# Torpedo-shaped autonomous underwater vehicle for seabed survey

**Who and why**
- Survey contractors and harbour authorities who work from small boats. They need a day of mapping from one launch, then a quick turnaround on deck.

**Performance**
- Depth 200 m
- 24 hours at 3 knots on an average load of 315 W; short runs at 5 knots
- 30 V nominal supply, to match our chargers
- Carries two side-looking sonar arrays 700 mm long, a downward navigation unit 150 mm across, modem, antenna and water sensors
- 5 kg of customer payload

**Handling**
- Existing cradles and rollers fit a 324 mm round hull and touch its lowest 120 degrees
- Length up to 5.5 m; mass in air up to 300 kg
- Comes apart for air freight, no part over 2 m
- With steering centred, the steering and drive gear stays inside the 324 mm circle
- Batteries changed on deck by hand, no unit over 20 kg
- Survey data taken out on deck without opening the main hull

**Loads**
- Single-point hoist: 3,500 N, including water carried
- Nose tow: 2,500 N, straight or 30 degrees off
- Tag line at the stern: 800 N sideways

**Safety**
- Surfaces unaided after total power loss, even with one electronics enclosure flooded

**Environment**
- Seawater for weeks at a time; deck temperatures 0 to 50 °C

**Volume and cost**
- 12 a year
- Made parts and assembly under €60,000 a vehicle, without sensors, cells and electronics
- Dedicated tooling under €10,000 in all

**Maker**
- A marine equipment firm with CNC machining, welding, sheet metal, plastics and composites work, and 3D printing. Regular suppliers do castings, mouldings, rubber, coatings and circuit boards.

## Design

## What 200 m and 24 hours demand

Sea pressure is 2 MPa. Energy is 315 W × 24 h = 7.56 kWh. The vehicle must weigh what it displaces, so volume sets mass, and that decides the hull.

| Choice | Taken | Rejected, and why |
|---|---|---|
| Hull | Flooded, with foam and small sealed housings | Sealed hull: this envelope holds about 347 litres, so it must weigh about 355 kg to dive. The limit is 300 kg. |
| Skin | 6 mm ABS | Glass fibre: 4.4 m² at 4 mm weighs about 14 kg in water and needs moulds. ABS weighs under 1 kg in water. |
| Steering | Ducted propeller on a gimbal | Fins inside the hull circle: about 60 mm tall, so a pair of 150 chord gives 0.018 m². The duct alone shows 0.31 × 0.09 = 0.028 m², and thrust still steers at standstill. |
| Battery | Four oil-filled packs | Two packs: about 30 kg each, over the 20 kg limit. Dry boxes: 2 MPa on a 374 × 139 lid is 104 kN. |

## Four sections on two rails

The hull is 320 across and 4,800 long. Joints at 365, 1,610 and 3,400 mm from the nose divide nose, payload, battery and tail. The longest section is 1,810 over its spigot, and about 1,880 with the compensator and foam that stand out of its ends. Turned rings with 20° flanks are drawn together by V-bands.

Two aluminium rails, 15 × 130, carry each main section. Hoisted full, the part ahead of the lifting eye weighs about 1,810 N at 1.12 m, or 2,030 N m. At the rails' 70 mm high windows this gives 29 MPa, plus 17 MPa of local bending in the strips above and below. Strap notches 5 mm deep over some windows, with their tapped holes, leave 25 × 10 of a 30 × 15 strip: 29 × 1.8 + 17 × 2.16 = 89 MPa, but 6061-T6 yields only at about 240 MPa.

ABS grows more than aluminium: 67 × 10⁻⁶ × 30 K × 1,760 = 3.5 mm on the longest shell. Long shells are therefore fixed near mid-length, slide in 8.5 mm holes elsewhere, and have 1.8 mm free at each end.

Without a mount of its own, a customer's payload would lie loose between the payload rails. An ABS tray, 210 × 200 and 12 thick, is therefore screwed between them. 5 kg in its middle bend it with 49 × 200/4 / 4,512 = 0.5 MPa, and it adds only about 0.03 kg in water. With that section's shells and two foam blocks off, four screws let it down, and its slots take the payload's screws from below.

## Keeping water out only where it matters

Computers and sonar electronics sit in two tubes, 180 outside with a 6 mm wall at the thinnest. Hoop stress is 2 × 90 / 6 = 30 MPa. As a long plain tube it would buckle at 19,400 × (6/87)³ = 6.4 MPa, three times the load. The 14 mm blank cap sees 1.24 × 2 × 81² / 14² = 83 MPa, and 58 MPa at its port; the 18 mm front cap sees 50 MPa. Tripled at a port's edge, that is 174 MPa at most, below yield.

Packs, junction box, motor, actuators and their controller are filled with oil. Bladders in the packs and two spring-loaded compensators balance it against the sea, so their walls carry only fractions of a bar.

## Energy that one person can lift

Each pack holds eight blocks of 3.7 V and 64 Ah. Four packs give 7.58 kWh. The blocks weigh 10.4 kg and a whole pack with its oil about 16 kg, to be weighed. Packs drop over guide pins onto blind-mating sockets on a shallow junction box.

The lifting eye stands over the centre of gravity, and its bridge covers parts of both middle packs. The bridge therefore comes off by four ball lock pins. Each fore pin carries 3,500 × 195/260 / 2 = 1,310 N, against 14 kN in single shear. The eye's 24 mm pin bends with 3,500 × 90/4 / 1,357 = 58 MPa.

## Thrust that also steers

| Axis | Needed | Available |
|---|---|---|
| Pitch and yaw, ±15° | Duct side force at 5 knots, coefficient 1: 94 N × 0.14 m = 13 N m | 500 N on the shortest lever, 31.7 mm: 15.8 N m, rated at 14 to allow for friction |
| Propeller | Estimated 1.4 N m at 420 rpm for 3 knots, 3.7 N m at 700 rpm for 5 | 1 N m × 5, less losses: 4.7 N m at 800 rpm; gearbox rated 14 N m |

Each steering axis has a stepper and a lead screw, which locks itself and needs no brake. Its rated torque is under a tenth above a guessed need: the side force must be measured at 5 knots, and the levers lengthened if it is higher. The pivots are 10 mm shoulder screws in polymer bushes. A peak of 720 N on an actuator's smaller eye bush is 720 / (8 × 10) = 9 MPa; acetal yields at about 65. The propeller shaft runs in two 6001 bearings.

The centre of buoyancy lies only about 8 mm above the centre of gravity, an estimate. That rights the hull with about 20 N m per radian, so 3.7 N m of propeller torque would heel it about 11°. Nine skewed vanes swirl the water the other way.

## Twelve a year, almost no tooling

| Pieces | Material | Process and what it asks |
|---|---|---|
| Payload and battery shells | ABS | Cut flat, bent hot: one curvature only |
| Nose and tail shells | ABS | Formed over plugs |
| Rails, ribs, frames, flat lids | 6061-T6 | Profiles cut from plate, drilled in jigs, hard anodised |
| Rings, housings, actuator and motor bodies | 6061-T6 | Turned, then milled |
| Eyes, shafts, actuator rods, guide pins | 316 | Cut or turned |
| Flotation | Closed-cell PVC foam, 200 kg/m³, crush point over 30 bar | Routed or turned; cut faces need no skin |
| Data dock, probe clamp, stator hub, vanes | PA12 | Printed from powder |
| Propeller | ASA | Printed solid |
| Duct, compensator bodies | Acetal | Turned |
| Pack cases, payload tray; sonar panels | ABS; HDPE | Milled |

The tooling limit rules out injection and composite moulds. Bent sheet needs only a round form.

Sensors, motor, gearbox, steppers, bearings, seals, connectors, V-bands and cell blocks are bought.

## Cables through a wet hull

Wet-mate connectors join housings, sensors and junction box. Cables run between housing and rails and through the open ring webs. Each feeder from the junction box has a 30 A fuse. The motor and both actuators have oil-filled hoses that also carry their leads. The yaw actuator swings with the gimbal ring, so its hose lies in a free loop.

## Building it and opening it again

1. Build the packs and fill them with oil. Wire each chassis to its front cap and close the housings.
2. Build thruster, gimbal and actuators as one tail unit.
3. Bolt up the section frames; add equipment, foam and shells.
4. Join the sections and close the bands.
5. Fill the junction box with oil, as its bleed plug ends up under a pack. Lower the packs; fit straps, bridge, deck foam and cover.
6. Fill the tail's oil system through its port and trim in a tank with lead.

To change packs, take off the battery cover, deck foam, bridge and straps.

## Coming home without power

Trimmed, the vehicle floats 2 kg light. A magnet holds a steel weight of 6.2 kg in water, and a beacon with its own cell releases it. A flooded housing takes in about 7.3 litres, or 7.5 kg, against 8.2 kg available.

## Check against the brief

| Target | Verdict |
|---|---|
| 200 m | To be tested; tube and caps hold by calculation |
| 24 h at 315 W, 30 V | Not met for long: nominal capacity gives 7.58 kWh / 24 h = 316 W, with no reserve for age or cold; 1% lost leaves 313 W. The cell blocks must store more per kilogram, enough for cold and aged cells, to be proved on samples: these hold 182 Wh/kg, the best lithium cells about 250. Larger packs won't do, as the hull has hardly room for the foam to float them. Voltage met: 8 × 3.7 = 29.6 V nominal; the chargers' end voltage must still be matched to the blocks |
| 3 and 5 knots | To be tested; drag is estimated |
| Sensor set | Met: two 700 mm arrays, a 150 mm navigation unit, modem, antenna and three water sensors have their mounts |
| 5 kg payload | Mount provided, but not met in full: 5 kg in the 2 litres or so above the tray weigh about 3 kg in water. About 1.7 kg in water can replace the fore lead; the other 1.3 kg need 1.6 litres of foam. Where that goes must be worked out, and the trim tested. |
| 324 mm cradles | Met in size on the lowest 120°: 320 across. The rollers' load on warm shells is to be tested. Higher up, sonar panels and band lugs stand up to 5 mm outside the circle; eyes, modem and antenna stand well above it. |
| Length, 5.5 m | Met: 4.80 m |
| Mass, 300 kg | Met on paper: budget 250 kg; the tally with oil runs about 14 kg above it, to be weighed |
| Freight, 2 m | Met: 1.88 m; to fly, the packs must first pass the UN 38.3 tests |
| Steering and drive gear inside the circle | Met: duct 310 across |
| Battery unit, 20 kg | Met by estimate: 16 kg |
| Data removal | Met: a hatch with one screw |
| Hoist, 3,500 N | Not met yet on a heaving boat: pins and rails hold 3,500 N by calculation, with no allowance for heave. The load with heave must be worked out, and everything from eye to V-bands checked and proof-loaded for it |
| Tow, 2,500 N; tag line, 800 N | To be tested by proof pull |
| Surfacing unaided | Not met yet: only 0.7 kg in hand, which the foam could use at 200 m by soaking and shrinking, and the electronics' own cases by filling. The drop weight must grow by what these are measured to take, with more foam to float it |
| 0 to 50 °C, seawater | Shell growth not shown: 3.5 mm from 20 to 50 °C leave 0.1 mm for tolerances and sun, so the end gaps must be widened. Cells and electronics to be tested hot; zinc anodes fitted, corrosion to be tested |
| Cost and tooling | Not costed; bent sheet, cut plate and printed parts serve them, but parts, assembly, forms and plugs must be priced before release |

A trade-off I accept: the vehicle can't be hoisted while the bridge is off.

What I don't accept: the steering has no overload clutch, so a hard knock on the duct goes into the screws. It needs a link that yields first. Also, the hull tilts while it drains, and a swinging end can hit the crew. Nose and tail need drains that empty them evenly, to be tried on the hook. Until the hull is empty, lines on the tow eye and tail eye must hold both ends, and the crew must stand clear of them.

The model that follows doesn't have what is still open: cell blocks that store more, foam for a full payload, a lifting path checked for heave, a heavier drop weight with its foam, even drains, wider shell gaps and a yielding link in the steering. All of it must be settled, and mass and trim redone, before release.

design.py (build123d, millimetres) builds the pieces and their assembly, and ends with product, the parts list, where each made piece names the folder of its shop programs. Its other words: bodies: what moves as one, the first standing still; joins: how the copies of a body hold; joints: a tree, each at 0 in the pose drawn; loops: pins that close a linkage; couples: gears, screws, belts and cables; springs: their two ends; cables: drawn only; order: each copy with the way it comes from, and how far; show: about six seconds of the product at work; yearly: how many are made in a year; spec: the ratings, loads, sizes and flows of such a product; drives: what moves each axis; tools: tool points with their payload; balances: it walks, flies, swims or balances; unit: two parts of one bought reducer or screw. Part 1 of 6:

FILE: design.py
"""Bluefin-12 autonomous underwater vehicle: a flooded hull of four sections with a gimballed, ducted propeller, rated for 200 m.

Pieces are drawn in hull axes: X to starboard, Y up, Z aft. A station is a distance aft of the nose.
A clock angle runs from the top toward starboard.
Screws are A4-80, set in threadlocker; none is used on bands and pack straps, nor on a screw that touches plastic.
The shells' flange screws and the steering's eight shoulder screws are bought with a dry locking patch instead.
Threads and the seats of screw heads are masked from anodising, so what is screwed together shares its zinc anodes.
Packs, junction box, tail controller, actuators and thruster are full of oil, about 5 kg, which is not drawn.
"""

import math
from collections import defaultdict
from functools import cache
from typing import NamedTuple

from build123d import *


# Hull
HULL_R = 160
WALL = 6
INNER_R = HULL_R - WALL
FRAME_R = INNER_R - 0.1
JOINTS = (365, 1610, 3400)
LIP = 13  # of each joint ring, between joint face and shell
EDGE_BREAK = 0.4  # on the joint rings' rims
END_GAP, NOSE_GAP = 1.8, 0.3  # at the shells' ends: the longest grows 3.5 more than its frame in 30 K
SHELL_HOLE, SHELL_SEAT_D, SHELL_SEAT_DEPTH = 8.5, 16, 3  # the long shells slide under their screws' flanges
SEAM, TAIL_SEAM = 0.15, 0.4  # from a lengthwise seam to each shell's edge, in degrees; on the tail, in mm
NOSE_FLANK_R, NOSE_EDGE_R, NOSE_FULL = 930, 18, 370
NOSE_END = JOINTS[0] - LIP - NOSE_GAP
DOOR_FROM, DOOR_CORNER, DOOR_GAP = 140, 24, 2
PAYLOAD_FROM, PAYLOAD_TO = JOINTS[0] + LIP + END_GAP, JOINTS[1] - LIP - END_GAP
BATTERY_FROM, BATTERY_TO = JOINTS[1] + LIP + END_GAP, JOINTS[2] - LIP - END_GAP
TAIL_FROM, TAPER_FROM, TAIL_TO, TAPER_R = JOINTS[2] + LIP + END_GAP, 4000, 4550, 2260
COVER_CLOCK, BAND_CLOCKS = 57, (174, -6)
RIB_CLOCK, HORN_CLOCK, FRAME_CLOCK = 28, 60, 64  # shell screws
PAYLOAD_RIBS = (480, 810, 1040, 1270, 1500)
TAIL_RIBS = (3665, 3895)
BATTERY_MID = (JOINTS[1] + JOINTS[2]) / 2
BATTERY_FRAMES = [BATTERY_MID + s for s in (-768.5, -115.5, 115.5, 768.5)]
FORMER_FROM, FORMER_T, FORMER_SCREWS_AT = 56, 28, 70
SKIRT_SCREWS_AT, CLAMP_AT, CLAMP_CLOCK, OPTIC_CLOCK = 286, 227, 58, 70
SWITCH_AT, MODEM_AT, MODEM_D, VENTS_AT = 436, 545, 64, (786, 1255)
HATCH = (16, 50, 610, 758)  # clock from, clock to, station from, station to
HATCH_MID, LATCH_CLOCK = (HATCH[2] + HATCH[3]) / 2, 44
SONAR_AT, SONAR_L, SONAR_STEP = 995, 856, 26
SONAR_TOP, SONAR_WAIST, SONAR_BOTTOM, SONAR_FACE = 60, 35, -50, 158
NAV_AT, NAV_D = 925, 150
RECESS = (-28, 28, 2275, 2535)
ANTENNA_AT, ANTENNA_BOSS, SHORE_X = 3530, (126, 58), -58
FILL_PORT_AT = 4120
BULKHEAD_AT, BULKHEAD_T = 4260, 20
EYE_T, TAIL_EYE_T, TAIL_EYE_L = 15, 10, 84

# Frames
RING_L, RING_WEB, RING_SPIGOT_R, RING_SPIGOT_L, RING_BORE_R, SKIRT_L = 45, 12, 140, 20, 133, 92
V_TOP, V_ROOT, V_LAND, V_ANGLE, BAND_W, DOWEL_R = 155, 149, 3.5, 20, 16, 144.5
LIP_FROM = BAND_W / 2 + 1
RAIL_X, RAIL_T, RAIL_TOP, RAIL_SCREW_Y = 107.5, 15, 65, 50
RAIL_IN, RAIL_OUT = RAIL_X - RAIL_T / 2, RAIL_X + RAIL_T / 2
RIB_T, RIB_FOOT, MOUNT_X, MOUNT_YS, TAB_Y = 20, 15, 45, (102, 126), 108
SHELF = (MOUNT_YS[0] - 10, MOUNT_YS[0] + 10)
FOAM_R, FOAM_HOLLOW, FOAM_PLAY, NOSE_FOAM_STEP, NOSE_FOAM_TO, CABLE_BED = INNER_R - 0.2, 94, 0.1, 200, 272, 48
BAY_FOAM_L, END_FOAM_L, DECK_FOAM_L, SIDE_FOAM_L, FILLER_FOAM_L, CAN_FOAM_L = 209.8, 99.9, 199.9, 210.8, 133, 200
NAV_FOAM_L, NAV_FOAM_TOP, STERN_FOAM_L, CONE_FOAM_L, CONE_FOAM_X, CONE_FOAM_TOPS = 195, -20, 55, 150, 82, (103, 70)
FOAM_GRADE = "cross-linked closed-cell PVC, 200 kg/m3, hydraulic crush point over 30 bar, water uptake under 0.5 per cent at 20 bar"
AIR_WAY_R, AIR_WAY_DEPTH, AIR_BAND = 12, 10, 8  # a groove along the crown through ribs and foam, and the cross ways up to it
RAIL_WINDOW, WINDOW_X = (170, 70, 25), RAIL_IN - 3  # length, height, corner; half the width of a ring's window
TOW_FOOT_W, TOW_FOOT_YS, TOW_SCREWS = 80, (82, 128), [(x, y) for x in (28, -28) for y in (94, 116)]
TAIL_FOOT_W, TAIL_FOOT_YS, TAIL_EYE_SCREWS = 60, (102, 130), [(x, y) for x in (20, -20) for y in (109, 123)]

# Ballast. Two stacks of lead on the keel, about 1.6 m ahead of and behind the centre of buoyancy, are set in a tank:
# their sum leaves the vehicle 2 kg light, their difference levels it. A plate weighs 0.52 kg in water, a shim 0.06.
TRIM_SIZE, TRIM_SHIM_T = (130, 44, 9), 1
FORE_TRIM, AFT_TRIM = (3, 2, 80), (1, 5, 80)  # plates, shims, length of the screws
DROP_AT, DROP_W, DROP_L, DROP_PLAY = 2105, 90, 540, 0.5  # 6.2 kg in water: with it gone, the vehicle floats a flooded housing
MAGNET_SIZE, LEAD_WAY = (92, 14, 60), (10, 6)
BEACON_D, BEACON_L, BEACON_Y = 30, 100, -129

# Lifting bridge
LIFT_AT, LIFT_Y, LIFT_PIN, LINER_X = 2340, 140, 24, 70  # the pin stands over the centre of gravity
LIFT_BORE, LIFT_GRIP, LIFT_WASHER_T, CROSS_PIN = LIFT_PIN + 0.5, 2 * MOUNT_X + RAIL_T, 4, (6, 36)
LIFT_HEAD_R, LIFT_HEAD_T, KEEPER_DROP = 22, 6, 17.5  # a screw through the head keeps the pin from turning
LIFT_RIBS = (RECESS[2] - RIB_T / 2, RECESS[3] + RIB_T / 2)
EYE_PLAY, LIFT_FOLD = 0.1, (-25, 88)  # the eye folds aft into its recess; an O-ring in each spacer rubs on it and keeps it where it is set
CHEEK_L, SPACER_L = RECESS[3] - RECESS[2], MOUNT_X - RAIL_T / 2 - EYE_T / 2 - EYE_PLAY
BRIDGE_FOAM_L = 56  # leaves room to draw the lock pins

# Four ball lock pins hold the bridge to ears on the rails
EAR_L, EAR_TOP, EAR_PLAY, LOCK_HOLE, LOCK_Y = 29, 100, 0.2, 8.1, 88
LOCK_D = 8  # pin diameter
LOCK_GRIP = 40  # grip length, shoulder to balls
LOCK_TIP = 8  # length past the grip
LOCK_BALL = 3  # ball diameter
LOCK_OVER = 9.5  # across the balls, locked
LOCK_SHOULDER = 12  # shoulder diameter
LOCK_ST = 2.5  # shoulder thickness
LOCK_HL = 22  # handle length
LOCK_HW = 22  # handle width
LOCK_HH = 15  # handle height
LOCK_BUTTON = 8  # button diameter
LOCK_TRAVEL = 3  # button travel

# Payload and antenna
ARRAY_L, ARRAY_YS, ARRAY_T = 700, (-38, 33), 30
MODEM_TOP, MAST_D, MAST_FROM, MAST_TO, ANTENNA_TOP = 214, 28, 150, 300, 400
MAST_SPIGOT, HEAD_SPIGOT, MAST_PLAY, MAST_SCREW_DROPS = (26, 33), (20, 18), 0.08, (10, 24)  # diameter and length; cross screws clock both
NAV_TOP, NAV_BOTTOM, NAV_PLATE = RAIL_TOP - 10, -138, 170
NAV_DOWEL_D, NAV_SLOT_L, NAV_LEAD_IN = 6, 8, 0.5
DATA_CLOCK, DATA_SIZE, DATA_SEAT = 29.5, (40, 128.6, 120), 25
DATA_BODY, DATA_PLUG_Z, DOCK_FLOOR, DOCK_DEPTH, DATA_SOCKET_L = 95, 30, 6, 55, 20
PROBE_R, PROBE_D = 112, 24
TRAY_AT, TRAY_Y, TRAY_L, TRAY_T = 625, -57, 210, 12  # at this height its screws pass below the sonar panels

# Sealed housings
CORD, GROOVE_DEPTH, GROOVE_W, SPIGOT_PLAY = 2.5, 2, 3.15, 0.08
TUBE_R, TUBE_BORE, TUBE_SEAT, TUBE_ROOM, TUBE_L, TUBE_LEAD, TUBE_RIB = 90, 160, 162, 168, 400, 140, 64
CAP_T, CAP_FLOOR, CAP_SPIGOT, CAP_GROOVES, PLUG_L, BARB_L, HOSE_D = 14, 4, 18, (4, 11), 40, 26, 11
TUBE_RAMP, CAP_PORT_R, THRUSTER_HOSE_D, CORE_D = 7, 58, 15, 3  # a power core: 2.5 mm2 in PTFE
INNER_PORTS, HOSE_SOCKET_L, HOSE_PLUG_L, RETURN_R, RETURN_AT, ELBOW_AT = [(x, 8) for x in (-28, 0, 28)], 18, 42, 18, 8, 13
SHOE_Z, SHOE_T, GAP_PAD_T, GAP_PAD_FITTED, HOOP_T, HOOP_WALL, HOOP_PLAY = 236, 36, 1.5, 1.2, 8, 5.4, 0.1
POST_D, POST_L, POST_TOE, PROBE_ZS = 12, 36.5, 4, (46, 347)  # the leak probes' posts
BUTTON_D, BUTTON_H, BUTTON_STUD = 16, 14, 7  # button anodes
CHASSIS_T, CHASSIS_BEND, CHASSIS_TAB, STANDOFF, BOARD_T = 3, 3, (40, 28), 5, 1.6
CAN_R, CAN_BORE, CAN_L, CAN_Y, LID_T, LID_SPIGOT, LID_GROOVE = 62, 108, 162, 48, 12, 10, 3.5
TAIL_PLATE_AT, TAIL_PLATE_T, ANODE_AT = 4005, 12, 4080
CANS_AT = TAIL_PLATE_AT + TAIL_PLATE_T
OIL_R, OIL_BORE, OIL_Y, BONNET_L, CUP_L, END_T, MEMBRANE = 42, 64, -65, 100, 42, 14, 1.5
PISTON_D, PISTON_L, CROWN_T, PISTON_TRAVEL, STEM, STEM_SEAT, GUIDE_FLANGE = 56, 32, 12, 23, (10, 80), 9, 3
SPRING_D, SPRING_WIRE, SPRING_COILS, SPRING_FREE = 50, 3, 8, 163
SPRING_L = BONNET_L - END_T - GUIDE_FLANGE - CROWN_T

# Battery packs and junction box
PACK_W, PACK_H, CASE_L, CASE_WALL, CASE_END, CASE_ROOF = 139, 159, 374, 15, 15, 10
PACK_LID, PACK_FLANGE, PACK_LEDGE, LID_ROOM, PAD_T = 25, 8, 12, (318, 88), 1
PACK_SEAL, FACE_GROOVE_W, SEAL_RING_T = (354, 114, 14), 3, 1  # a seal's middle line: length, width, corner
BRICK, BRICKS, BLADDER_Y, BLADDER_D, BLADDER_CAP = (108, 123, 38), 8, 88, 76, (112, 5)
BLADDER_RIM, BLADDER_FLANGE, BLADDER_SEAT, BLADDER_L, RELIEF_Z = 85, 2, 1.6, 36, 155
SWELL_PAD, BRICK_GAP = (86, 120, 3), 2  # seven pads take the bricks' scatter, and 7 of swelling
STACK_L = BRICKS * (BRICK[2] + BRICK_GAP) - BRICK_GAP
STRAP_T, STRAP_W, STRAP_Z, PACK_STAND, GUIDE_Z, PLUG_Z, HANDLE_Z, PACK_BOARD_Z = 5, 30, 17, 6, 170, 125, 120, -45
PACK_Y = RAIL_TOP - STRAP_T - PACK_H
PACKS = [(k - 1.5) * 395 for k in range(4)]  # from the middle of the section
STRAPS = [BATTERY_MID + z + STRAP_Z for z in PACKS]
BOX_L, BOX_W, BOX_H, BOX_WALL, BOX_FLOOR, BOX_LID, BOX_PORT_Y = 1586, 96, 21, 16, 4, 10, 10.5
BOX_Y = PACK_Y - PACK_STAND - BOX_LID - BOX_H
BUS_X, BUS_T, SOCKET_L, SOCKET_D = 6, 3, 13, 24
BOX_FILL, BOX_BLEED = (-22, -395), (22, 765)
BOX_OIL_Y, OIL_PLATE_AT, OIL_PLATE_T, OIL_PLATE_YS, OIL_PLATE_SCREW_YS = 51, BATTERY_MID - BOX_L / 2, 10, (12, 40), (19, 33)
FLANGE_XS = (20, -24)  # screws of a battery plug or socket: unequal, so it fits one way only
FUSE_SIZE, DIODE_SIZE = (14, 12, 40), (16, 5, 21)
FUSES_AT, DIODE_AT = {"fore": (21, -540), "aft": (21, 700), "shore": (-21, 700)}, (-21, 640)

# Boards (length, width)
PACK_BOARD, POWER_BOARD, TAIL_BOARD, BOARD_INSET = (180, 76), (110, 100), (120, 90), 5
PACK_PADS = {"cells minus": (-72, -20), "cells plus": (73, -20), "plus": (73, 2), "minus": (73, 18), "signals": (60, 30), "cell taps": (-7, -32), "thermistors": (-50, 32)}
SENSOR_PADS = {"sensor 1": (-47, -10), "sensor 2": (-39, -10), "sensor 3": (-39, 6), "sensor 4": (-31, 6), "sensor 5": (-31, -10)}
POWER_PADS = {"battery plus": (-39, 33), "battery minus": (-39, 18), "drives plus": (26, 36), "drives minus": (38, 27), "trunk": (34, -42), "branch": (34, -33)}
POWER_PADS |= {"computer": (48, -8), "module": (48, 8), "second module": (48, -22), "leak probes": (-37, -42), "deck switch": (-47, 8), "interlock": (48, 24), **SENSOR_PADS}
TAIL_PADS = {"plus": (-36, 27), "minus": (-47, 31), "U": (-52, 7), "V": (-52, -10), "W": (-52, -27), "signals": (-20, -40), "yaw": (54, 2), "pitch": (54, 26), "Hall sensors": (12, 39)}
PACK_WIRES = list(PACK_PADS.values())[:4]
POWER_WIRES = list(POWER_PADS.values())[:4]
TAIL_WIRES = list(TAIL_PADS.values())[:5]

# Gimbal
GIMBAL_AT, SWING = 4580, 15
YAW_PLAY = 0.1  # between each bush's flange and the thruster's flat
GIMBAL_R, GIMBAL_SPAN, GIMBAL_FLAT, GIMBAL_WINDOW = 78, (-24, 18), 70, (100, 76 + 2 * YAW_PLAY)
PIVOT_D, PIN_D, BUSH_WALL, ARM_H, ARM_T, YAW_PIVOT_L = 10, 8, 1, 24, 11, 30
ACTUATOR_L, TONGUE, EYE_END, LUG_W, LUG_YS, PIN_TAP, PIN_SEAT = 209, 9, 9, 24, (-63, -45), (6, 13.5), 6
LUG_FACE = TONGUE / 2 + BUSH_WALL
PITCH_PIN, YAW_PIN, YAW_ARM_X = Vector(-35, -55, -44), Vector(50, 0, -66), 30
YAW_SKEW = math.degrees(math.asin((YAW_PIN.X - YAW_ARM_X) / ACTUATOR_L))
PITCH_ANCHOR = PITCH_PIN - Vector(0, 0, ACTUATOR_L)
YAW_ANCHOR = Vector(YAW_ARM_X, 0, YAW_PIN.Z - ACTUATOR_L * math.cos(math.radians(YAW_SKEW)))
ARM_ROOT = BULKHEAD_AT + BULKHEAD_T - GIMBAL_AT

# Actuator, from its anchor pin.
BARREL_D, BARREL_BORE, NECK_D, NECK_BORE, ROD_D = 62, 56, 36, 27, 15
CAP_FACE, BARREL_FROM, MOTOR_FACE, NUT_FACE, NECK_FLOOR, NECK_END = 16, 22, 96, 125, 150, 171
BARREL_SPIGOT, BARREL_GROOVE, ROD_SEAL, NUT_D, NUT_T, LEAD, STROKE = 16, 9.5, (22, 6), 25, 3.5, 1.5, (-13, 18)
BARREL_MOUTH, MOUTH_L, NUT_L = 57.6, 7, 10  # the mouth is wider than the slack O-ring, which passes the screw holes untouched

# Thruster
POD_R, POD_BORE, POD_FLAT, POD_SPAN, MID_WALL, POD_SPIGOT, POD_GROOVE = 38, 60, 37, (-60, 80), 12, 8, 2.8
MOTOR_CAP_T, STATOR_SPAN, STATOR_BORE, ROTOR_BORE, RATIO = 12, (-45, -20), 42, 30, 5
GEARBOX_END, INPUT_END, SHAFT_D, SHAFT_SPAN, POD_FLANGE, SNOUT_R, SNOUT_END, RETAINER_T = 64, 30, 12, (46, 168), 10, 22, 112, 2
MOTOR_BEARING, SHAFT_BEARING, LIP_SEAL_W = (10, 26, 8), (12, 28, 8), 7  # open bearings: the oil passes through them
REAR_BEARING_AT = 94
K5 = 0.006  # a ground bearing seat's oversize
DUCT_R, DUCT_BORE_R, DUCT_SPAN, VANES, VANE_TIP, TENON = 155, 143, (95, 185), 9, (106, 134), (6, 28, (100, 124))
HUB_FRONT, HUB_BACK = (60, 40), (36, 130)  # radius, place
BLADES, BLADE_AT, BLADE_PITCH, TIP_GAP, SPINNER_SPAN, SET_SCREWS_AT = 3, 155, 230, 2.5, (132, 220), 141
BLADE_ROWS = ((22, 36, 9), (45, 44, 8), (75, 50, 6), (105, 45, 4.5), (130, 33, 3.2), (143, 24, 2.6))  # radius, chord, thickness


X, Y, Z = Vector(1, 0, 0), Vector(0, 1, 0), Vector(0, 0, 1)
SIDE, PLAN = Plane.ZY, Plane.ZX  # sketches as (aft, up) and as (aft, starboard)
BASE = (Align.CENTER, Align.CENTER, Align.MIN)
PITCH = {3: 0.5, 4: 0.7, 5: 0.8, 6: 1, 8: 1.25, 10: 1.5, 12: 1.5, 14: 1.5, 16: 1.5, 20: 1.5, 24: 1.5}
CLEAR = {3: 3.4, 4: 4.5, 5: 5.5, 6: 6.6, 8: 9}
SEAT = {3: 6.5, 4: 8, 5: 9.5, 6: 11, 8: 14}
SUNK_HEAD = 2.24  # ISO 10642


class Bore(NamedTuple):
    """A hole from its mouth into the metal. kind: drill, flat, ream or tap; sink: a countersink's diameter; seat: a counterbore's diameter and depth."""

    at: Vector
    way: Vector
    d: float
    depth: float
    kind: str = "drill"
    through: bool = True
    sink: float = 0
    seat: tuple = (0, 0)

    @property
    def core(self):
        return round(self.d - PITCH[self.d] + 0.01, 1) if self.kind == "tap" else self.d

    @property
    def drilled(self):
        return self.depth + (2 * PITCH[self.d] if self.kind == "tap" and not self.through else 0)


def plain(points, way, d, depth, kind="drill", through=True, **more):
    return [Bore(Vector(p), way, d, depth, kind, through, **more) for p in points]


def tapped(points, way, size, depth, through=False):
    return plain(points, way, size, depth, "tap", through)


def clearance(points, way, size, depth, seat=0, sunk=False):
    return plain(points, way, CLEAR[size], depth, sink=sunk and round(SUNK_HEAD * size + 0.4, 1), seat=(SEAT[size], seat) if seat else (0, 0))


def insert_holes(points, way, size):
    return plain(points, way, size + 1, 10, through=False)


def anode_taps(points, way):
    return tapped(points, way, 5, BUTTON_STUD + 1.5)


def bore_tool(hole):
    r, core, lead = hole.d / 2, hole.core / 2, 1
    if hole.sink:
        side = [(hole.sink / 2 + lead, -lead), (r, hole.sink / 2 - r)]
    elif hole.seat[0]:
        side = [(hole.seat[0] / 2, -lead), (hole.seat[0] / 2, hole.seat[1]), (r, hole.seat[1])]
    else:
        side = [(r, -lead)]
    side.append((r, hole.depth + lead * hole.through))
    if hole.drilled > hole.depth:
        side += [(core, hole.depth), (core, hole.drilled)]
    point = 0 if hole.through or hole.kind == "flat" else 0.6 * core
    return Plane(hole.at, z_dir=hole.way) * Solid.revolve(section((0, -lead), *side, (0, side[-1][1] + point)), 360, Axis.Z)


def drill(holes):
    add([bore_tool(hole) for hole in holes], mode=Mode.SUBTRACT)


def outline(*corners):
    """A flat face through (u, v) or (u, v, corner radius); a bare number between two corners is the radius of an arc that joins them."""
    points = [c for c in corners if isinstance(c, tuple)]
    arcs = {corners[k - 1]: c for k, c in enumerate(corners) if not isinstance(c, tuple)}
    with BuildSketch() as flat:
        with BuildLine():
            for a, b in zip(points, points[1:] + points[:1]):
                RadiusArc(a[:2], b[:2], arcs[a]) if a in arcs else Line(a[:2], b[:2])
        make_face()
        for u, v, radius in (p for p in points if len(p) == 3):
            fillet(flat.vertices().sort_by_distance((u, v))[0], radius)
    face = flat.face()
    return face if face.normal_at().Z > 0 else -face


def section(*corners):
    """Half the section of a turned piece, as (radius, z)."""
    return Plane.XZ * outline(*corners)


def pear(a, a_r, b, b_r):
    """Two circles and what lies between their tangents."""
    a, b = Vector(a), Vector(b)
    lean = math.degrees(math.acos((a_r - b_r) / (b - a).length))
    left, right = ((b - a).normalized().rotate(Axis.Z, turn) for turn in both(lean))
    with BuildSketch() as flat:
        with BuildLine():
            Line(a + left * a_r, b + left * b_r)
            ThreePointArc(b + left * b_r, b + (b - a).normalized() * b_r, b + right * b_r)
            Line(b + right * b_r, a + right * a_r)
            ThreePointArc(a + right * a_r, a - (b - a).normalized() * a_r, a + left * a_r)
        make_face()
    return flat.face()


def oblong(us, vs, corner=0):
    return outline(*((u, v, corner)[: 3 if corner else 2] for u, v in ((us[0], vs[0]), (us[1], vs[0]), (us[1], vs[1]), (us[0], vs[1]))))


def round_plate(d, bore, holes=()):
    with BuildSketch() as plate:
        Circle(d / 2)
        Circle(bore / 2, mode=Mode.SUBTRACT)
        pierce(holes)
    return plate.sketch


def pierce(holes, plane=Plane.XY):
    for hole in holes:
        with Locations(tuple(plane.to_local_coords(hole.at))[:2]):
            Circle(hole.d / 2, mode=Mode.SUBTRACT)


def rod(start, way, d, length, mode=Mode.ADD):
    add(Solid.make_cylinder(d / 2, length, Plane(start, z_dir=way)), mode=mode)


def spigot(bore, length, *grooves):
    """The outside of a plug from its shoulder at z = 0 to its end, with O-ring grooves."""
    r, root = bore / 2 - SPIGOT_PLAY / 2, bore / 2 - GROOVE_DEPTH
    return [(r, 0), *(p for z in grooves for p in ((r, z), (root, z), (root, z + GROOVE_W), (r, z + GROOVE_W))), (r, length - 0.8), (r - 0.8, length)]


def mouth(bore, z, way=1):
    """The lead-in of a sealed bore, from the inside to the face."""
    return [(bore / 2, z + 2 * way), (bore / 2 + 0.7, z)]


def block(xs, ys, zs, mode=Mode.ADD):
    low, size = zip(*((min(span), max(span) - min(span)) for span in (xs, ys, zs)))
    add(Solid.make_box(*size, Plane(low)), mode=mode)


def radial(clock):
    return Vector(math.sin(math.radians(clock)), math.cos(math.radians(clock)), 0)


def clock_of(height, radius=INNER_R):
    return math.degrees(math.acos(height / radius))


def circle_of(radius, count, z, first=0):
    return [radial(first + k * 360 / count) * radius + Z * z for k in range(count)]


def both(*values):
    return [side * v for v in values for side in (1, -1)]


def skin_arc(station):
    """Radius of the hull's lengthwise curve at a station, and how far along that curve the station lies."""
    return (NOSE_FLANK_R, station - NOSE_FULL) if station < NOSE_FULL else (TAPER_R, max(station - TAPER_FROM, 0))


def skin_r(station, under=0):
    curve, run = skin_arc(station)
    return HULL_R - curve + math.sqrt((curve - under) ** 2 - run**2)


def skin_hole(station, clock, origin, d, depth=WALL, under=0, **more):
    """A hole square to the hull's surface, in a piece whose origin lies at another station."""
    curve, run = skin_arc(station)
    out = radial(clock) * math.sqrt(1 - (run / curve) ** 2) + Z * (run / curve)
    return Bore(radial(clock) * skin_r(station) + Z * (station - origin) - out * under, -out, d, depth, **more)


def shell_screws(stations, clocks, origin, sink):
    return [skin_hole(s, c, origin, CLEAR[5], sink=sink) for s in stations for c in clocks]


def sliding_screws(stations, clocks, origin, fixed):
    """A long shell is located at the fixed stations, and is free to grow from there."""
    return [skin_hole(s, c, origin, CLEAR[5] if s in fixed else SHELL_HOLE, seat=(SHELL_SEAT_D, SHELL_SEAT_DEPTH)) for s in stations for c in clocks]


def shell_taps(station, clocks, origin, depth=12, through=False):
    return [skin_hole(station, c, origin, 5, depth, HULL_R - FRAME_R, kind="tap", through=through) for c in clocks]


def sector(clock0, clock1, z0, z1, corner=0, radii=(INNER_R - 8, HULL_R + 2)):
    """A patch of a cylinder's wall with radial edges."""
    with BuildPart() as patch:
        revolve(Rot(0, 0, 90 - clock1) * section((radii[0], z0), (radii[1], z0), (radii[1], z1), (radii[0], z1)), Axis.Z, clock1 - clock0)
        if corner:
            fillet([e for e in patch.edges().filter_by(GeomType.LINE) if abs(e.tangent_at().Z) < 0.01], corner)
    return patch.part


# ---- Shells


class Wrap(NamedTuple):
    """A sheet that is cut flat and bent hot. span, windows: clock from, clock to, station from, station to, corner radius; ports: clock, station, diameter."""

    span: tuple
    windows: tuple = ()
    ports: tuple = ()
    holes: tuple = ()
    radii: tuple = (INNER_R, HULL_R)


def flank_wrap(side):
    half, top, waist, bottom = SONAR_L / 2 + 1, clock_of(SONAR_TOP + 1), clock_of(SONAR_WAIST - 1, HULL_R), clock_of(SONAR_BOTTOM - 1)
    nav = NAV_D / 2 + 2
    spans = [
        (COVER_CLOCK + SEAM, 180 - SEAM, PAYLOAD_FROM, PAYLOAD_TO, 0),
        (top, waist, SONAR_AT - half, SONAR_AT + half, 0),
        (top, bottom, SONAR_AT - half + SONAR_STEP - 3, SONAR_AT + half - SONAR_STEP + 3, 6),
        (90 + clock_of(nav), 200, NAV_AT - nav, NAV_AT + nav, 8),  # Doppler log's window
    ]
    span, *windows = [(*sorted((side * a, side * b)), *rest) for a, b, *rest in spans]
    drains = [(side * 170, s, 20) for s in (SWITCH_AT, PAYLOAD_RIBS[-1] + 40)]
    return Wrap(span, windows, drains, sliding_screws(PAYLOAD_RIBS[::2], (side * (180 - HORN_CLOCK), side * (180 - RIB_CLOCK)), PAYLOAD_FROM, PAYLOAD_RIBS[2:3]))


PAYLOAD_COVER = Wrap(
    (SEAM - COVER_CLOCK, COVER_CLOCK - SEAM, PAYLOAD_FROM, PAYLOAD_TO, 0),
    [(*HATCH, 8), (-7.5, 7.5, SWITCH_AT - 22, SWITCH_AT + 22, 3)],
    [(0, MODEM_AT, MODEM_D + 5), *((0, s, 28) for s in VENTS_AT)],
    sliding_screws(PAYLOAD_RIBS, both(RIB_CLOCK), PAYLOAD_FROM, PAYLOAD_RIBS[2:3]),
)
STARBOARD_FLANK, PORT_FLANK = flank_wrap(1), flank_wrap(-1)
HATCH_FROM, HATCH_FRAME_FROM, HATCH_FRAME_T = HATCH[2] + 0.6, HATCH[2] - 14, 6
DATA_HATCH = Wrap(
    (HATCH[0] + 0.2, HATCH[1] - 0.2, HATCH_FROM, HATCH[3] - 0.6, 7.5),
    ports=[(LATCH_CLOCK, HATCH_MID + s, 16) for s in both(26)],
    holes=shell_screws([HATCH_MID], [LATCH_CLOCK], HATCH_FROM, 11.6),
)
HATCH_FRAME = Wrap(  # the ledge that the hatch lies on
    (HATCH[0] - 6, HATCH[1] + 6, HATCH_FRAME_FROM, 2 * HATCH_MID - HATCH_FRAME_FROM, 8),
    [(HATCH[0] + 2, LATCH_CLOCK - 3, HATCH[2] + 8, HATCH[3] - 8, 4)],
    holes=[skin_hole(HATCH_MID, LATCH_CLOCK, HATCH_FRAME_FROM, 6, HATCH_FRAME_T, HULL_R - FRAME_R)],
    radii=(FRAME_R - HATCH_FRAME_T, FRAME_R),
)
BATTERY_COVER = Wrap(
    (SEAM - 90, 90 - SEAM, BATTERY_FROM, BATTERY_TO, 0),
    [(*RECESS, 8)],
    [(0, 1750, 14), (0, 2875, 14)],
    sliding_screws(BATTERY_FRAMES, both(FRAME_CLOCK), BATTERY_FROM, BATTERY_FRAMES[1:3]),
)
DROP_CLOCK = 90 - clock_of(MAGNET_SIZE[0] / 2 + 1)
BATTERY_BELLY = Wrap(
    (90 + SEAM, 270 - SEAM, BATTERY_FROM, BATTERY_TO, 0),
    [(180 - DROP_CLOCK, 180 + DROP_CLOCK, DROP_AT - DROP_L / 2 - 3, DROP_AT + DROP_L / 2 + 3, 4)],
    [(180, BATTERY_MID + s, 28) for s in (0, 270, 540, *both(820))],
    sliding_screws(BATTERY_FRAMES, both(180 - FRAME_CLOCK), BATTERY_FROM, BATTERY_FRAMES[1:3]),
)
LAP_L = 24
LAP_TAB = Wrap((COVER_CLOCK - 5, COVER_CLOCK + 6, 0, LAP_L, 0), radii=HATCH_FRAME.radii)  # glued to a flank, it holds that edge under the cover


def wrapped(wrap):
    origin, middle = wrap.span[2], sum(wrap.radii) / 2
    span, *windows = [(a, b, z0 - origin, z1 - origin, corner) for a, b, z0, z1, corner in (wrap.span, *wrap.windows)]
    with BuildPart() as shell:
        add(sector(*span, wrap.radii))
        for window in windows:
            add(sector(*window), mode=Mode.SUBTRACT)
        for clock, station, d in wrap.ports:  # a round hole opens outward when the sheet is bent
            for r in (INNER_R - 8, HULL_R + 2):
                with BuildSketch(Plane(radial(clock) * r + Z * (station - origin), x_dir=Z, z_dir=radial(clock))):
                    Ellipse(d / 2, r * math.tan(d / 2 / middle))
            loft(ruled=True, mode=Mode.SUBTRACT)
        if wrap.holes:
            drill(wrap.holes)
    return shell.part


def make_payload_cover():
    return wrapped(PAYLOAD_COVER)


def make_starboard_flank():
    return wrapped(STARBOARD_FLANK)


def make_port_flank():
    return wrapped(PORT_FLANK)


def make_data_hatch():
    return wrapped(DATA_HATCH)


def make_hatch_frame():
    return wrapped(HATCH_FRAME)


def make_lap_tab():
    return wrapped(LAP_TAB)


def make_battery_cover():
    return wrapped(BATTERY_COVER)


def make_battery_belly():
    return wrapped(BATTERY_BELLY)


def nose_section(under, end=NOSE_END):
    return section((0, under), (skin_r(under, under), under, NOSE_EDGE_R - under), under - NOSE_FLANK_R, (skin_r(end, under), end), (0, end))


def door_plan(edge, front):
    far = JOINTS[0] + 30
    return outline((front, edge, DOOR_CORNER), (far, edge), (far, HULL_R + 30), (front, HULL_R + 30))


DOORWAY, DOOR = (-EYE_T / 2 - 1, DOOR_FROM), (EYE_T / 2 + DOOR_GAP, DOOR_FROM + DOOR_GAP)
FORMER_CLOCKS, SKIRT_CLOCKS, DOOR_CLOCKS = both(50, 130), (-68, -120, 180, 120), (60, 84)
NOSE_SCREWS = shell_screws([FORMER_SCREWS_AT], FORMER_CLOCKS, 0, 0) + shell_screws([SKIRT_SCREWS_AT], SKIRT_CLOCKS, 0, 0)
NOSE_HOLES = NOSE_SCREWS + [skin_hole(CLAMP_AT + 20, 180, 0, 20)]
DOOR_SCREWS = shell_screws([SKIRT_SCREWS_AT], DOOR_CLOCKS, 0, 0) + shell_screws([CLAMP_AT], [CLAMP_CLOCK], 0, 0)
DOOR_HOLES = DOOR_SCREWS + [skin_hole(SKIRT_SCREWS_AT, OPTIC_CLOCK, 0, 25)]


def make_nose_shell():
    with BuildPart() as nose:
        revolve(nose_section(0), Axis.Z)
        revolve(nose_section(WALL), Axis.Z, mode=Mode.SUBTRACT)
        extrude(PLAN.offset(-DOOR_GAP) * door_plan(*DOORWAY), HULL_R + 10, mode=Mode.SUBTRACT)
        drill(NOSE_HOLES)
    return nose.part


def make_nose_door():
    with BuildPart() as door:
        revolve(nose_section(0), Axis.Z, 90)
        revolve(nose_section(WALL), Axis.Z, mode=Mode.SUBTRACT)
        extrude(PLAN.offset(-1) * door_plan(*DOOR), HULL_R + 10, mode=Mode.INTERSECT)
        drill(DOOR_HOLES)
    return door.part


def tail_section(under, past=0):
    r, end = HULL_R - under, TAIL_TO + past
    return section((0, -past), (r, -past), (r, TAPER_FROM - TAIL_FROM), under - TAPER_R, (skin_r(end, under), end - TAIL_FROM), (0, end - TAIL_FROM))


def tail_openings():
    with BuildSketch() as openings:
        with Locations((ANTENNA_AT - TAIL_FROM, 0)):
            SlotOverall(ANTENNA_BOSS[0] + 4, ANTENNA_BOSS[1] + 4)
            with Locations((0, SHORE_X)):
                Circle(17)
        with Locations((FILL_PORT_AT - TAIL_FROM, 0)):
            RectangleRounded(70, 32, 6)
        with Locations((BULKHEAD_AT + BULKHEAD_T + TAIL_EYE_L / 2 - TAIL_FROM, 0)):
            SlotOverall(TAIL_EYE_L + 12, TAIL_EYE_T + 4)
    return openings.sketch


BULKHEAD_MID = BULKHEAD_AT + BULKHEAD_T / 2
TAIL_COVER_HOLES = sliding_screws(TAIL_RIBS, both(HORN_CLOCK), TAIL_FROM, TAIL_RIBS[1:]) + sliding_screws([BULKHEAD_MID], both(45), TAIL_FROM, ())
TAIL_BELLY_HOLES = TAIL_COVER_HOLES + [skin_hole(s, 0, TAIL_FROM, 25) for s in (3642, 3872, 3960, FILL_PORT_AT)]  # drains


def tail_half(holes, openings=None):
    with BuildPart() as half:
        revolve(tail_section(0), Axis.Z, 180)
        revolve(tail_section(WALL, 1), Axis.Z, 180, mode=Mode.SUBTRACT)
        extrude(PLAN * oblong((-1, TAIL_TO - TAIL_FROM + 1), both(HULL_R + 1)), TAIL_SEAM, both=True, mode=Mode.SUBTRACT)
        if openings:
            extrude(PLAN * openings, HULL_R + 1, mode=Mode.SUBTRACT)
        drill(holes)
    return half.part


def make_tail_cover():
    return tail_half(TAIL_COVER_HOLES, tail_openings())


def make_tail_belly():
    return tail_half(TAIL_BELLY_HOLES)


# ---- Rings, rails and ribs


def v_flank(r):
    return V_LAND + (V_TOP - r) * math.tan(math.radians(V_ANGLE))


def ring_section(way, seat, bore):
    """A joint ring from its joint face: the socket ring runs aft (way 1), the spigot ring forward (way -1)."""
    r, web, fit = RING_SPIGOT_R, RING_L - RING_WEB, RING_SPIGOT_R - 0.08
    rim = [(V_TOP - EDGE_BREAK, 0), (V_TOP, EDGE_BREAK), (V_TOP, V_LAND), (V_ROOT, v_flank(V_ROOT)), (V_ROOT, LIP_FROM)]
    lip = [(HULL_R - EDGE_BREAK, LIP_FROM), (HULL_R, LIP_FROM + EDGE_BREAK), (HULL_R, LIP - EDGE_BREAK), (HULL_R - EDGE_BREAK, LIP)]
    socket = [(r, web), (r, 1), (r + 1, 0)]
    plug = [(RING_BORE_R, web), (RING_BORE_R, -RING_SPIGOT_L), (fit - 1, -RING_SPIGOT_L), (fit, 1 - RING_SPIGOT_L), (fit, 0)]
    corners = [*rim, *lip, *seat, (bore, RING_L), (bore, web), *(socket if way > 0 else plug)]
    return section(*((c[0], way * c[1]) if isinstance(c, tuple) else c for c in corners))


def ring_window(top=HULL_R):
    with BuildSketch() as window:
        Circle(RING_BORE_R - 2)
        add(oblong((-WINDOW_X, WINDOW_X), (-HULL_R, top)), mode=Mode.INTERSECT)
        fillet(window.vertices(), 12)
    return window.sketch


def rail_ends(z):
    return [(x, y, z) for x in both(RAIL_X) for y in both(RAIL_SCREW_Y)]


def frame_r(station):
    return skin_r(station, HULL_R - FRAME_R)


SHELL_SEAT = [(FRAME_R, LIP), (FRAME_R, RING_L - 1), (FRAME_R - 1, RING_L)]
NOSE_SEAT = [(frame_r(JOINTS[0] - LIP), LIP), NOSE_FLANK_R - WALL, (frame_r(JOINTS[0] - SKIRT_L), SKIRT_L), (RING_BORE_R + 1, SKIRT_L), (RING_BORE_R + 1, RING_L)]
SOCKET_RING, SPIGOT_RING, NOSE_RING = ring_section(1, SHELL_SEAT, 90), ring_section(-1, SHELL_SEAT, 90), ring_section(-1, NOSE_SEAT, 75)
SOCKET_RING_SCREWS = clearance(rail_ends(RING_L - RING_WEB), Z, 8, RING_WEB)
SPIGOT_RING_SCREWS = clearance(rail_ends(RING_WEB - RING_L), -Z, 8, RING_WEB)
NOSE_RING_SCREWS = clearance([(x, y, RING_WEB - RING_L) for x, y in TOW_SCREWS], -Z, 8, RING_WEB)
RING_ANODES, NOSE_ANODE = anode_taps([radial(c) * 145 + Z * RING_L for c in both(160)], -Z), anode_taps([radial(80) * 116 - Z * RING_L], Z)
SOCKET_RING_HOLES = plain([Y * DOWEL_R], Z, 4.2, 9, through=False) + RING_ANODES
SPIGOT_RING_HOLES = plain([Y * DOWEL_R], -Z, 3.98, 8, "ream", False)
NOSE_RING_HOLES = [
    *SPIGOT_RING_HOLES,
    *NOSE_ANODE,
    *shell_taps(SKIRT_SCREWS_AT, SKIRT_CLOCKS + DOOR_CLOCKS, JOINTS[0], 17, True),
    skin_hole(SKIRT_SCREWS_AT, OPTIC_CLOCK, JOINTS[0], 24, 19, WALL, kind="tap"),
]
NOSE_WINDOW_TOP = TOW_FOOT_YS[0] - 2


def joint_ring(half_section, window, holes):
    with BuildPart() as ring:
        revolve(half_section, Axis.Z)
        extrude(window, RING_L + 1, both=True, mode=Mode.SUBTRACT)
        drill(holes)
    return ring.part


def make_socket_ring():
    return joint_ring(SOCKET_RING, ring_window(), SOCKET_RING_SCREWS + SOCKET_RING_HOLES)


def make_spigot_ring():
    return joint_ring(SPIGOT_RING, ring_window(), SPIGOT_RING_SCREWS + SPIGOT_RING_HOLES)


def make_nose_ring():
    return joint_ring(NOSE_RING, ring_window(NOSE_WINDOW_TOP), NOSE_RING_SCREWS + NOSE_RING_HOLES)


class Plate(NamedTuple):
    """A piece that is cut from plate and then drilled; its underside lies in the plane."""

    flat: Face | Sketch
    thickness: float
    plane: Plane = Plane.XY
    holes: tuple = ()


def from_plate(plate):
    with BuildPart() as piece:
        extrude(plate.plane * plate.flat, plate.thickness, dir=plate.plane.z_dir)
        if plate.holes:
            drill(plate.holes)
    return piece.part


def turned(half_section, holes=()):
    with BuildPart() as piece:
        revolve(half_section, Axis.Z)
        if holes:
            drill(holes)
    return piece.part


def rail_plate(start, end, windows, notches, holes, ears=()):
    """windows, ears: stations from and to; notches in the top edge: station, width, depth; holes: by station."""
    with BuildSketch() as flat:
        add(oblong((0, end - start), (-RAIL_TOP, RAIL_TOP)))
        for z0, z1 in ears:
            add(outline((z0 - start, 0), (z1 - start, 0), (z1 - start, EAR_TOP, 3), (z0 - start, EAR_TOP, 3)))
        for z0, z1 in windows:
            add(oblong((z0 - start, z1 - start), both(RAIL_WINDOW[1] / 2), RAIL_WINDOW[2]), mode=Mode.SUBTRACT)
        for at, width, depth in notches:
            add(oblong((at - start - width / 2 - 0.3, at - start + width / 2 + 0.3), (RAIL_TOP - depth, RAIL_TOP + 1)), mode=Mode.SUBTRACT)
    ends = [h for z, way in ((start, Z), (end, -Z)) for h in tapped([(0, y, z) for y in both(RAIL_SCREW_Y)], way, 8, 20)]
    return Plate(flat.sketch, RAIL_T, SIDE.offset(-RAIL_T / 2), [h._replace(at=h.at - Z * start) for h in holes + ends])


def rib_taps(stations):
    return [h for side in (1, -1) for h in tapped([(0, side * RAIL_TOP, s) for s in stations], Y * -side, 8, 17)]


def across_rail(places):
    return [(-RAIL_T / 2, y, z) for y, z in places]


def foam_windows(starts):
    """Each takes the boss of a side foam."""
    return [(s + (SIDE_FOAM_L - RAIL_WINDOW[0]) / 2, s + (SIDE_FOAM_L + RAIL_WINDOW[0]) / 2) for s in starts]


RAIL_STARTS = [j + RING_L for j in JOINTS]
BATTERY_FOAMS = [s + RIB_T / 2 + FOAM_PLAY + k * SIDE_FOAM_L for s, count in zip(BATTERY_FRAMES, (3, 1, 3)) for k in range(count)]
TAIL_FOAMS = [RAIL_STARTS[2] + FOAM_PLAY + k * SIDE_FOAM_L for k in range(3)]
ARRAY_SCREWS = [(y, z) for y in (22, -27) for z in both(200)]
DOCK_SCREWS, NAV_PLATE_SCREWS, FRAME_SCREW_YS, ANODE_SCREWS = both(78), both(65), both(30), both(35)
SONAR_BOLTS = clearance(across_rail((y, SONAR_AT + z) for y, z in ARRAY_SCREWS), X, 6, RAIL_T)
TRAY_SCREWS = both(70)
TRAY_BOLTS = clearance(across_rail((TRAY_Y, TRAY_AT + z) for z in TRAY_SCREWS), X, 5, RAIL_T)
FRAME_BOLTS = clearance(across_rail((y, s) for s in BATTERY_FRAMES for y in FRAME_SCREW_YS), X, 8, RAIL_T)
PLATE_BOLTS = clearance(across_rail((y, TAIL_PLATE_AT + TAIL_PLATE_T / 2) for y in both(45)), X, 6, RAIL_T)
PAYLOAD_RAIL = rail_plate(
    RAIL_STARTS[0],
    JOINTS[1] - RING_L,
    [(450, 580), (625, 745), (830, 1020), (1060, 1170), (1230, 1370), (1390, 1530)],
    [(NAV_AT, NAV_PLATE, RAIL_TOP - NAV_TOP)],
    rib_taps(PAYLOAD_RIBS)
    + SONAR_BOLTS
    + TRAY_BOLTS
    + tapped([(0, NAV_TOP, NAV_AT + z) for z in NAV_PLATE_SCREWS], -Y, 5, 13)
    + tapped(across_rail((0, HATCH_MID + z) for z in DOCK_SCREWS), X, 6, RAIL_T, True),
)
EARS = [(z, z + EAR_L) for z in (RECESS[2] + EAR_PLAY, RECESS[3] - EAR_PLAY - EAR_L)]
OIL_PLATE_BOLTS = clearance(across_rail((y, OIL_PLATE_AT + OIL_PLATE_T / 2) for y in OIL_PLATE_SCREW_YS), X, 5, RAIL_T)
BATTERY_RAIL = rail_plate(
    RAIL_STARTS[1],
    JOINTS[2] - RING_L,
    foam_windows(BATTERY_FOAMS),
    [(s, STRAP_W, STRAP_T) for s in STRAPS],
    plain([(0, LOCK_Y, z) for z, _ in EARS], Z, LOCK_HOLE, EAR_L)
    + FRAME_BOLTS
    + OIL_PLATE_BOLTS
    + tapped([(0, RAIL_TOP - STRAP_T, s) for s in STRAPS], -Y, 5, 13),
    EARS,
)
ANODE_TAPS = tapped(across_rail((0, ANODE_AT + z) for z in ANODE_SCREWS), X, 6, RAIL_T, True)
TAIL_RAIL = rail_plate(RAIL_STARTS[2], BULKHEAD_AT, [*foam_windows(TAIL_FOAMS[:2]), (3885, 3985), (4140, 4220)], [], rib_taps(TAIL_RIBS) + PLATE_BOLTS + ANODE_TAPS)


def air_way():
    return Pos(0, FOAM_R - AIR_WAY_DEPTH + AIR_WAY_R) * Face(Wire.make_circle(AIR_WAY_R))


def arch_outline(half_width=134, pockets=both(RAIL_X)):
    with BuildSketch() as arch:
        Circle(FRAME_R)
        add(oblong(both(half_width), (RAIL_TOP, HULL_R)), mode=Mode.INTERSECT)
        Circle(TUBE_R, mode=Mode.SUBTRACT)  # saddle for a dry housing
        for x in pockets:
            add(oblong((x - 10, x + 10), (RAIL_TOP + RIB_FOOT, HULL_R)), mode=Mode.SUBTRACT)
        add(air_way(), mode=Mode.SUBTRACT)  # lets air run along the crown to the vents, and water along the keel to the drains
    return arch.sketch


def mounts(z, rows=MOUNT_YS[:1]):
    return [(x, y, z) for y in rows for x in both(MOUNT_X)]


RIB_FEET = clearance([(x, RAIL_TOP + RIB_FOOT, 0) for x in both(RAIL_X)], -Y, 8, RIB_FOOT)
RIB_MOUNTS = clearance(mounts(-RIB_T / 2, MOUNT_YS), Z, 8, RIB_T, sunk=True)  # foam lies against this face
ARCH_RIB = Plate(
    arch_outline(),
    RIB_T,
    Plane.XY.offset(-RIB_T / 2),
    RIB_FEET + RIB_MOUNTS + shell_taps(BATTERY_MID, both(RIB_CLOCK, HORN_CLOCK), BATTERY_MID, 13) + tapped([(0, TAB_Y, -RIB_T / 2)], Z, 6, RIB_T, True),
)
LOCK_PLACES = [(x, LOCK_Y, -RIB_T / 2) for x in both(RAIL_X)]
LOCK_HOLES = plain(LOCK_PLACES, Z, 11, LOCK_TIP + 1, through=False) + plain(LOCK_PLACES, Z, LOCK_HOLE, RIB_T)  # a pin's balls open in the wider part
BRIDGE_RIB = Plate(arch_outline(RAIL_OUT + 8, ()), RIB_T, ARCH_RIB.plane, RIB_MOUNTS + LOCK_HOLES)

def frame_outline():
    side = [(LEAD_WAY[0] / 2, BOX_Y - LEAD_WAY[1], 3), (LEAD_WAY[0] / 2, BOX_Y)]
    side += [(BOX_W / 2 + 0.5, BOX_Y), (BOX_W / 2 + 0.5, PACK_Y - 6), (72, PACK_Y - 6, 4), (RAIL_IN - 6, -RAIL_TOP, 4), (RAIL_OUT, -RAIL_TOP), (RAIL_OUT, 80), (HULL_R, 80), (HULL_R, 170)]
    with BuildSketch() as frame:
        Circle(FRAME_R)
        add(outline(*side, *((-u, *rest) for u, *rest in side[::-1])), mode=Mode.SUBTRACT)
    return frame.sketch


BOX_SCREW_XS = both(BOX_W / 2 - 7)
BATTERY_FRAME = Plate(
    frame_outline(),
    RIB_T,
    Plane.XY.offset(-RIB_T / 2),
    [h for side in (1, -1) for h in tapped([(side * RAIL_OUT, y, 0) for y in FRAME_SCREW_YS], X * side, 8, 17)]
    + shell_taps(BATTERY_MID, both(FRAME_CLOCK, 180 - FRAME_CLOCK), BATTERY_MID, 13)
    + tapped([(x, BOX_Y, 0) for x in BOX_SCREW_XS], -Y, 5, 13, True),
)


def make_payload_rail():
    return from_plate(PAYLOAD_RAIL)


def make_battery_rail():
    return from_plate(BATTERY_RAIL)


def make_tail_rail():
    return from_plate(TAIL_RAIL)


def make_arch_rib():
    return from_plate(ARCH_RIB)


def make_bridge_rib():
    return from_plate(BRIDGE_RIB)


def make_battery_frame():
    return from_plate(BATTERY_FRAME)


FORMER_TO = FORMER_FROM + FORMER_T
NOSE_FORMER = section((12, 0), (frame_r(FORMER_FROM), 0), WALL - NOSE_FLANK_R, (frame_r(FORMER_TO - 2), FORMER_T - 2), (frame_r(FORMER_TO - 2), FORMER_T), (12, FORMER_T))
NOSE_FORMER_HOLES = shell_taps(FORMER_SCREWS_AT, FORMER_CLOCKS, FORMER_FROM)


def make_nose_former():
    return turned(NOSE_FORMER, NOSE_FORMER_HOLES)


# ---- Flotation. All of it is FOAM_GRADE, whose cut faces need no skin.


def foam_plug(start, end, bore):
    under = HULL_R - FOAM_R
    return section((bore, 0), (skin_r(start, under), 0), under - skin_arc(start)[0], (skin_r(end, under), end - start), (bore, end - start))


NOSE_FOAM = foam_plug(FORMER_TO, NOSE_FOAM_TO, 12)
LINER_L = BULKHEAD_AT - CANS_AT - 0.5
TAIL_LINER = foam_plug(CANS_AT, CANS_AT + LINER_L, 0)


def nose_step():
    """Room for the tow eye and the water sensors."""
    return oblong((-EYE_T, HULL_R + 12), (0, HULL_R + 12), 11)


def make_nose_foam():
    with BuildPart() as foam:
        revolve(NOSE_FOAM, Axis.Z)
        extrude(Plane.XY.offset(NOSE_FOAM_STEP - FORMER_TO) * nose_step(), NOSE_FOAM_TO, mode=Mode.SUBTRACT)
    return foam.part


def crown_outline(half_width):
    with BuildSketch() as crown:
        Circle(FOAM_R)
        add(oblong((-half_width, half_width), (RAIL_TOP, HULL_R)), mode=Mode.INTERSECT)
        Circle(FOAM_HOLLOW, mode=Mode.SUBTRACT)
        add(air_way(), mode=Mode.SUBTRACT)
    return crown.sketch


def vent_outline():
    return oblong((-18, 18), (RAIL_TOP, HULL_R + 20))


def air_band():
    """A rebate round a block's end, which leads air from its sides up to the crown."""
    return round_plate(2 * HULL_R, 2 * (FOAM_R - AIR_BAND))


def lap_notches():
    return [oblong((side * RAIL_OUT, side * (HULL_R + 10)), (RAIL_TOP - 20, 120)) for side in (1, -1)]


FOAM_VENT = LAP_L + 3


def make_bay_foam():
    with BuildPart() as foam:
        extrude(crown_outline(134), BAY_FOAM_L)
        for notch in (vent_outline(), *lap_notches()):
            extrude(Plane.XY.offset(BAY_FOAM_L) * notch, -FOAM_VENT, mode=Mode.SUBTRACT)
        extrude(Plane.XY.offset(BAY_FOAM_L) * air_band(), -AIR_BAND, mode=Mode.SUBTRACT)
    return foam.part


def side_outline():
    with BuildSketch() as side:
        Circle(FOAM_R)
        add(oblong((RAIL_OUT, HULL_R), (-RAIL_TOP, RAIL_TOP)), mode=Mode.INTERSECT)
    return side.sketch


def bilge_outline():
    box, pack = BOX_W / 2 + 0.5, PACK_W / 2 + 1
    inboard = [(box, -HULL_R), (box, PACK_Y - 1), (pack, PACK_Y - 1, 10.5), (pack, CABLE_BED)]
    with BuildSketch() as bilge:
        Circle(FOAM_R)
        add(outline(*inboard, (RAIL_IN, CABLE_BED), (RAIL_IN, -RAIL_TOP), (HULL_R, -RAIL_TOP), (HULL_R, -HULL_R)), mode=Mode.INTERSECT)
        with Locations((RAIL_IN + 7, 7 - RAIL_TOP)):
            Circle(10.5, mode=Mode.SUBTRACT)
    return bilge.sketch


def make_end_foam():
    return from_plate(Plate(crown_outline(134), END_FOAM_L))


def trim_notch():
    return oblong(both(TRIM_SIZE[0] / 2 + 2), (0, HULL_R + 20))


TRIM_ROOM = AFT_TRIM[2] - RIB_T + 2


def make_trim_foam():
    with BuildPart() as foam:
        extrude(crown_outline(134), END_FOAM_L)
        extrude(trim_notch(), TRIM_ROOM, mode=Mode.SUBTRACT)
    return foam.part


def make_deck_foam():
    with BuildPart() as foam:
        extrude(crown_outline(RAIL_OUT - 0.5), DECK_FOAM_L)
        for way in (vent_outline(), air_band()):
            extrude(Plane.XY.offset(DECK_FOAM_L) * way, -AIR_BAND, mode=Mode.SUBTRACT)
    return foam.part


def make_shoulder_foam():
    return from_plate(Plate(crown_outline(134) & oblong((MOUNT_X + 13, HULL_R), (0, HULL_R)), BAY_FOAM_L))


def make_strap_foam():
    with BuildPart() as foam:
        rod((0, 0, 0), Z, 2 * TUBE_R - 1, BAY_FOAM_L)
        block(both(56), (RAIL_TOP, HULL_R), (0, BAY_FOAM_L), Mode.INTERSECT)
    return foam.part


def foam_boss():
    length, high, corner = RAIL_WINDOW
    return Pos(RAIL_OUT, 0, SIDE_FOAM_L / 2) * (SIDE * oblong(both(length / 2 - 0.5), both(high / 2 - 0.5), corner))


BOSS_T = RAIL_T - 0.5


def make_side_foam():
    with BuildPart() as foam:
        extrude(side_outline(), SIDE_FOAM_L)
        extrude(foam_boss(), BOSS_T, dir=-X)
    return foam.part


def joint_foam_outline():
    """Fills one side of a joint's rings; the cables pass between two of them and over them."""
    with BuildSketch() as side:
        Circle(RING_BORE_R - 2.5)
        add(outline((32, -HULL_R), (WINDOW_X, -HULL_R), (WINDOW_X, 40), (32, 40, 26)), mode=Mode.INTERSECT)
        fillet(side.vertices().group_by(Axis.X)[-1].sort_by(Axis.Y)[0], 12)
    return side.sketch


def make_joint_foam():
    return from_plate(Plate(joint_foam_outline(), FILLER_FOAM_L))


def can_foam_outline():
    with BuildSketch() as side:
        add(oblong((12, RAIL_IN - 0.5), (-RAIL_TOP + 0.5, RAIL_TOP - 0.5)))
        for y, r in ((CAN_Y, CAN_R), (OIL_Y, OIL_R)):
            with Locations((0, y)):
                Circle(r + 2, mode=Mode.SUBTRACT)
        add(oblong((64, HULL_R), both(11), 10.5), mode=Mode.SUBTRACT)  # cable way
    return side.sketch


def make_can_foam():
    return from_plate(Plate(can_foam_outline(), CAN_FOAM_L))


def make_bridge_foam():
    return from_plate(Plate(crown_outline(RAIL_OUT - 0.5) & oblong((LINER_X + LINER_T, HULL_R), (0, HULL_R)), BRIDGE_FOAM_L))


def make_filler_foam():
    return from_plate(Plate(side_outline(), FILLER_FOAM_L))


def make_bilge_foam():
    return from_plate(Plate(bilge_outline(), SIDE_FOAM_L))


def liner_outline():
    with BuildSketch() as liner:
        add(oblong((-HULL_R, HULL_R), (RAIL_TOP, HULL_R)))
        with Locations((0, CAN_Y)):
            Circle(CAN_R + 2, mode=Mode.SUBTRACT)
    return liner.sketch


def liner_window():
    return PLAN * oblong((FILL_PORT_AT - CANS_AT - 38, FILL_PORT_AT - CANS_AT + 38), (-20, 20), 11)


def make_tail_liner():
    with BuildPart() as liner:
        revolve(TAIL_LINER, Axis.Z)
        extrude(liner_outline(), LINER_L, mode=Mode.INTERSECT)
        extrude(liner_window(), HULL_R, mode=Mode.SUBTRACT)
    return liner.part


def cheek_foam_outline():
    return SIDE.offset(-RAIL_OUT) * oblong((0, LINER_L), both(RAIL_TOP - FOAM_PLAY))


def anode_window():
    return SIDE.offset(-HULL_R) * oblong([ANODE_AT - CANS_AT + z for z in both(-60)], both(27), 12)


def make_cheek_foam():
    with BuildPart() as foam:
        revolve(TAIL_LINER, Axis.Z)
        extrude(cheek_foam_outline(), HULL_R, dir=X, mode=Mode.INTERSECT)
        extrude(anode_window(), HULL_R, mode=Mode.SUBTRACT)
    return foam.part


CONE_FOAM_AT = BULKHEAD_AT + BULKHEAD_T + 1
CONE_FOAM = foam_plug(CONE_FOAM_AT, CONE_FOAM_AT + CONE_FOAM_L, 0)


def cone_foam_outline(side):
    """Over a tail arm, outboard of all that swings."""
    low, (fore, aft) = ARM_H / 2 + 1, CONE_FOAM_TOPS
    return SIDE.offset(-side * CONE_FOAM_X) * outline((0, low), (CONE_FOAM_L, low), (CONE_FOAM_L, aft), (0, fore))


def cone_foam(side):
    with BuildPart() as foam:
        revolve(CONE_FOAM, Axis.Z)
        extrude(cone_foam_outline(side), HULL_R, dir=X * side, mode=Mode.INTERSECT)
    return foam.part


def make_right_cone_foam():
    return cone_foam(1)


def make_left_cone_foam():
    return cone_foam(-1)
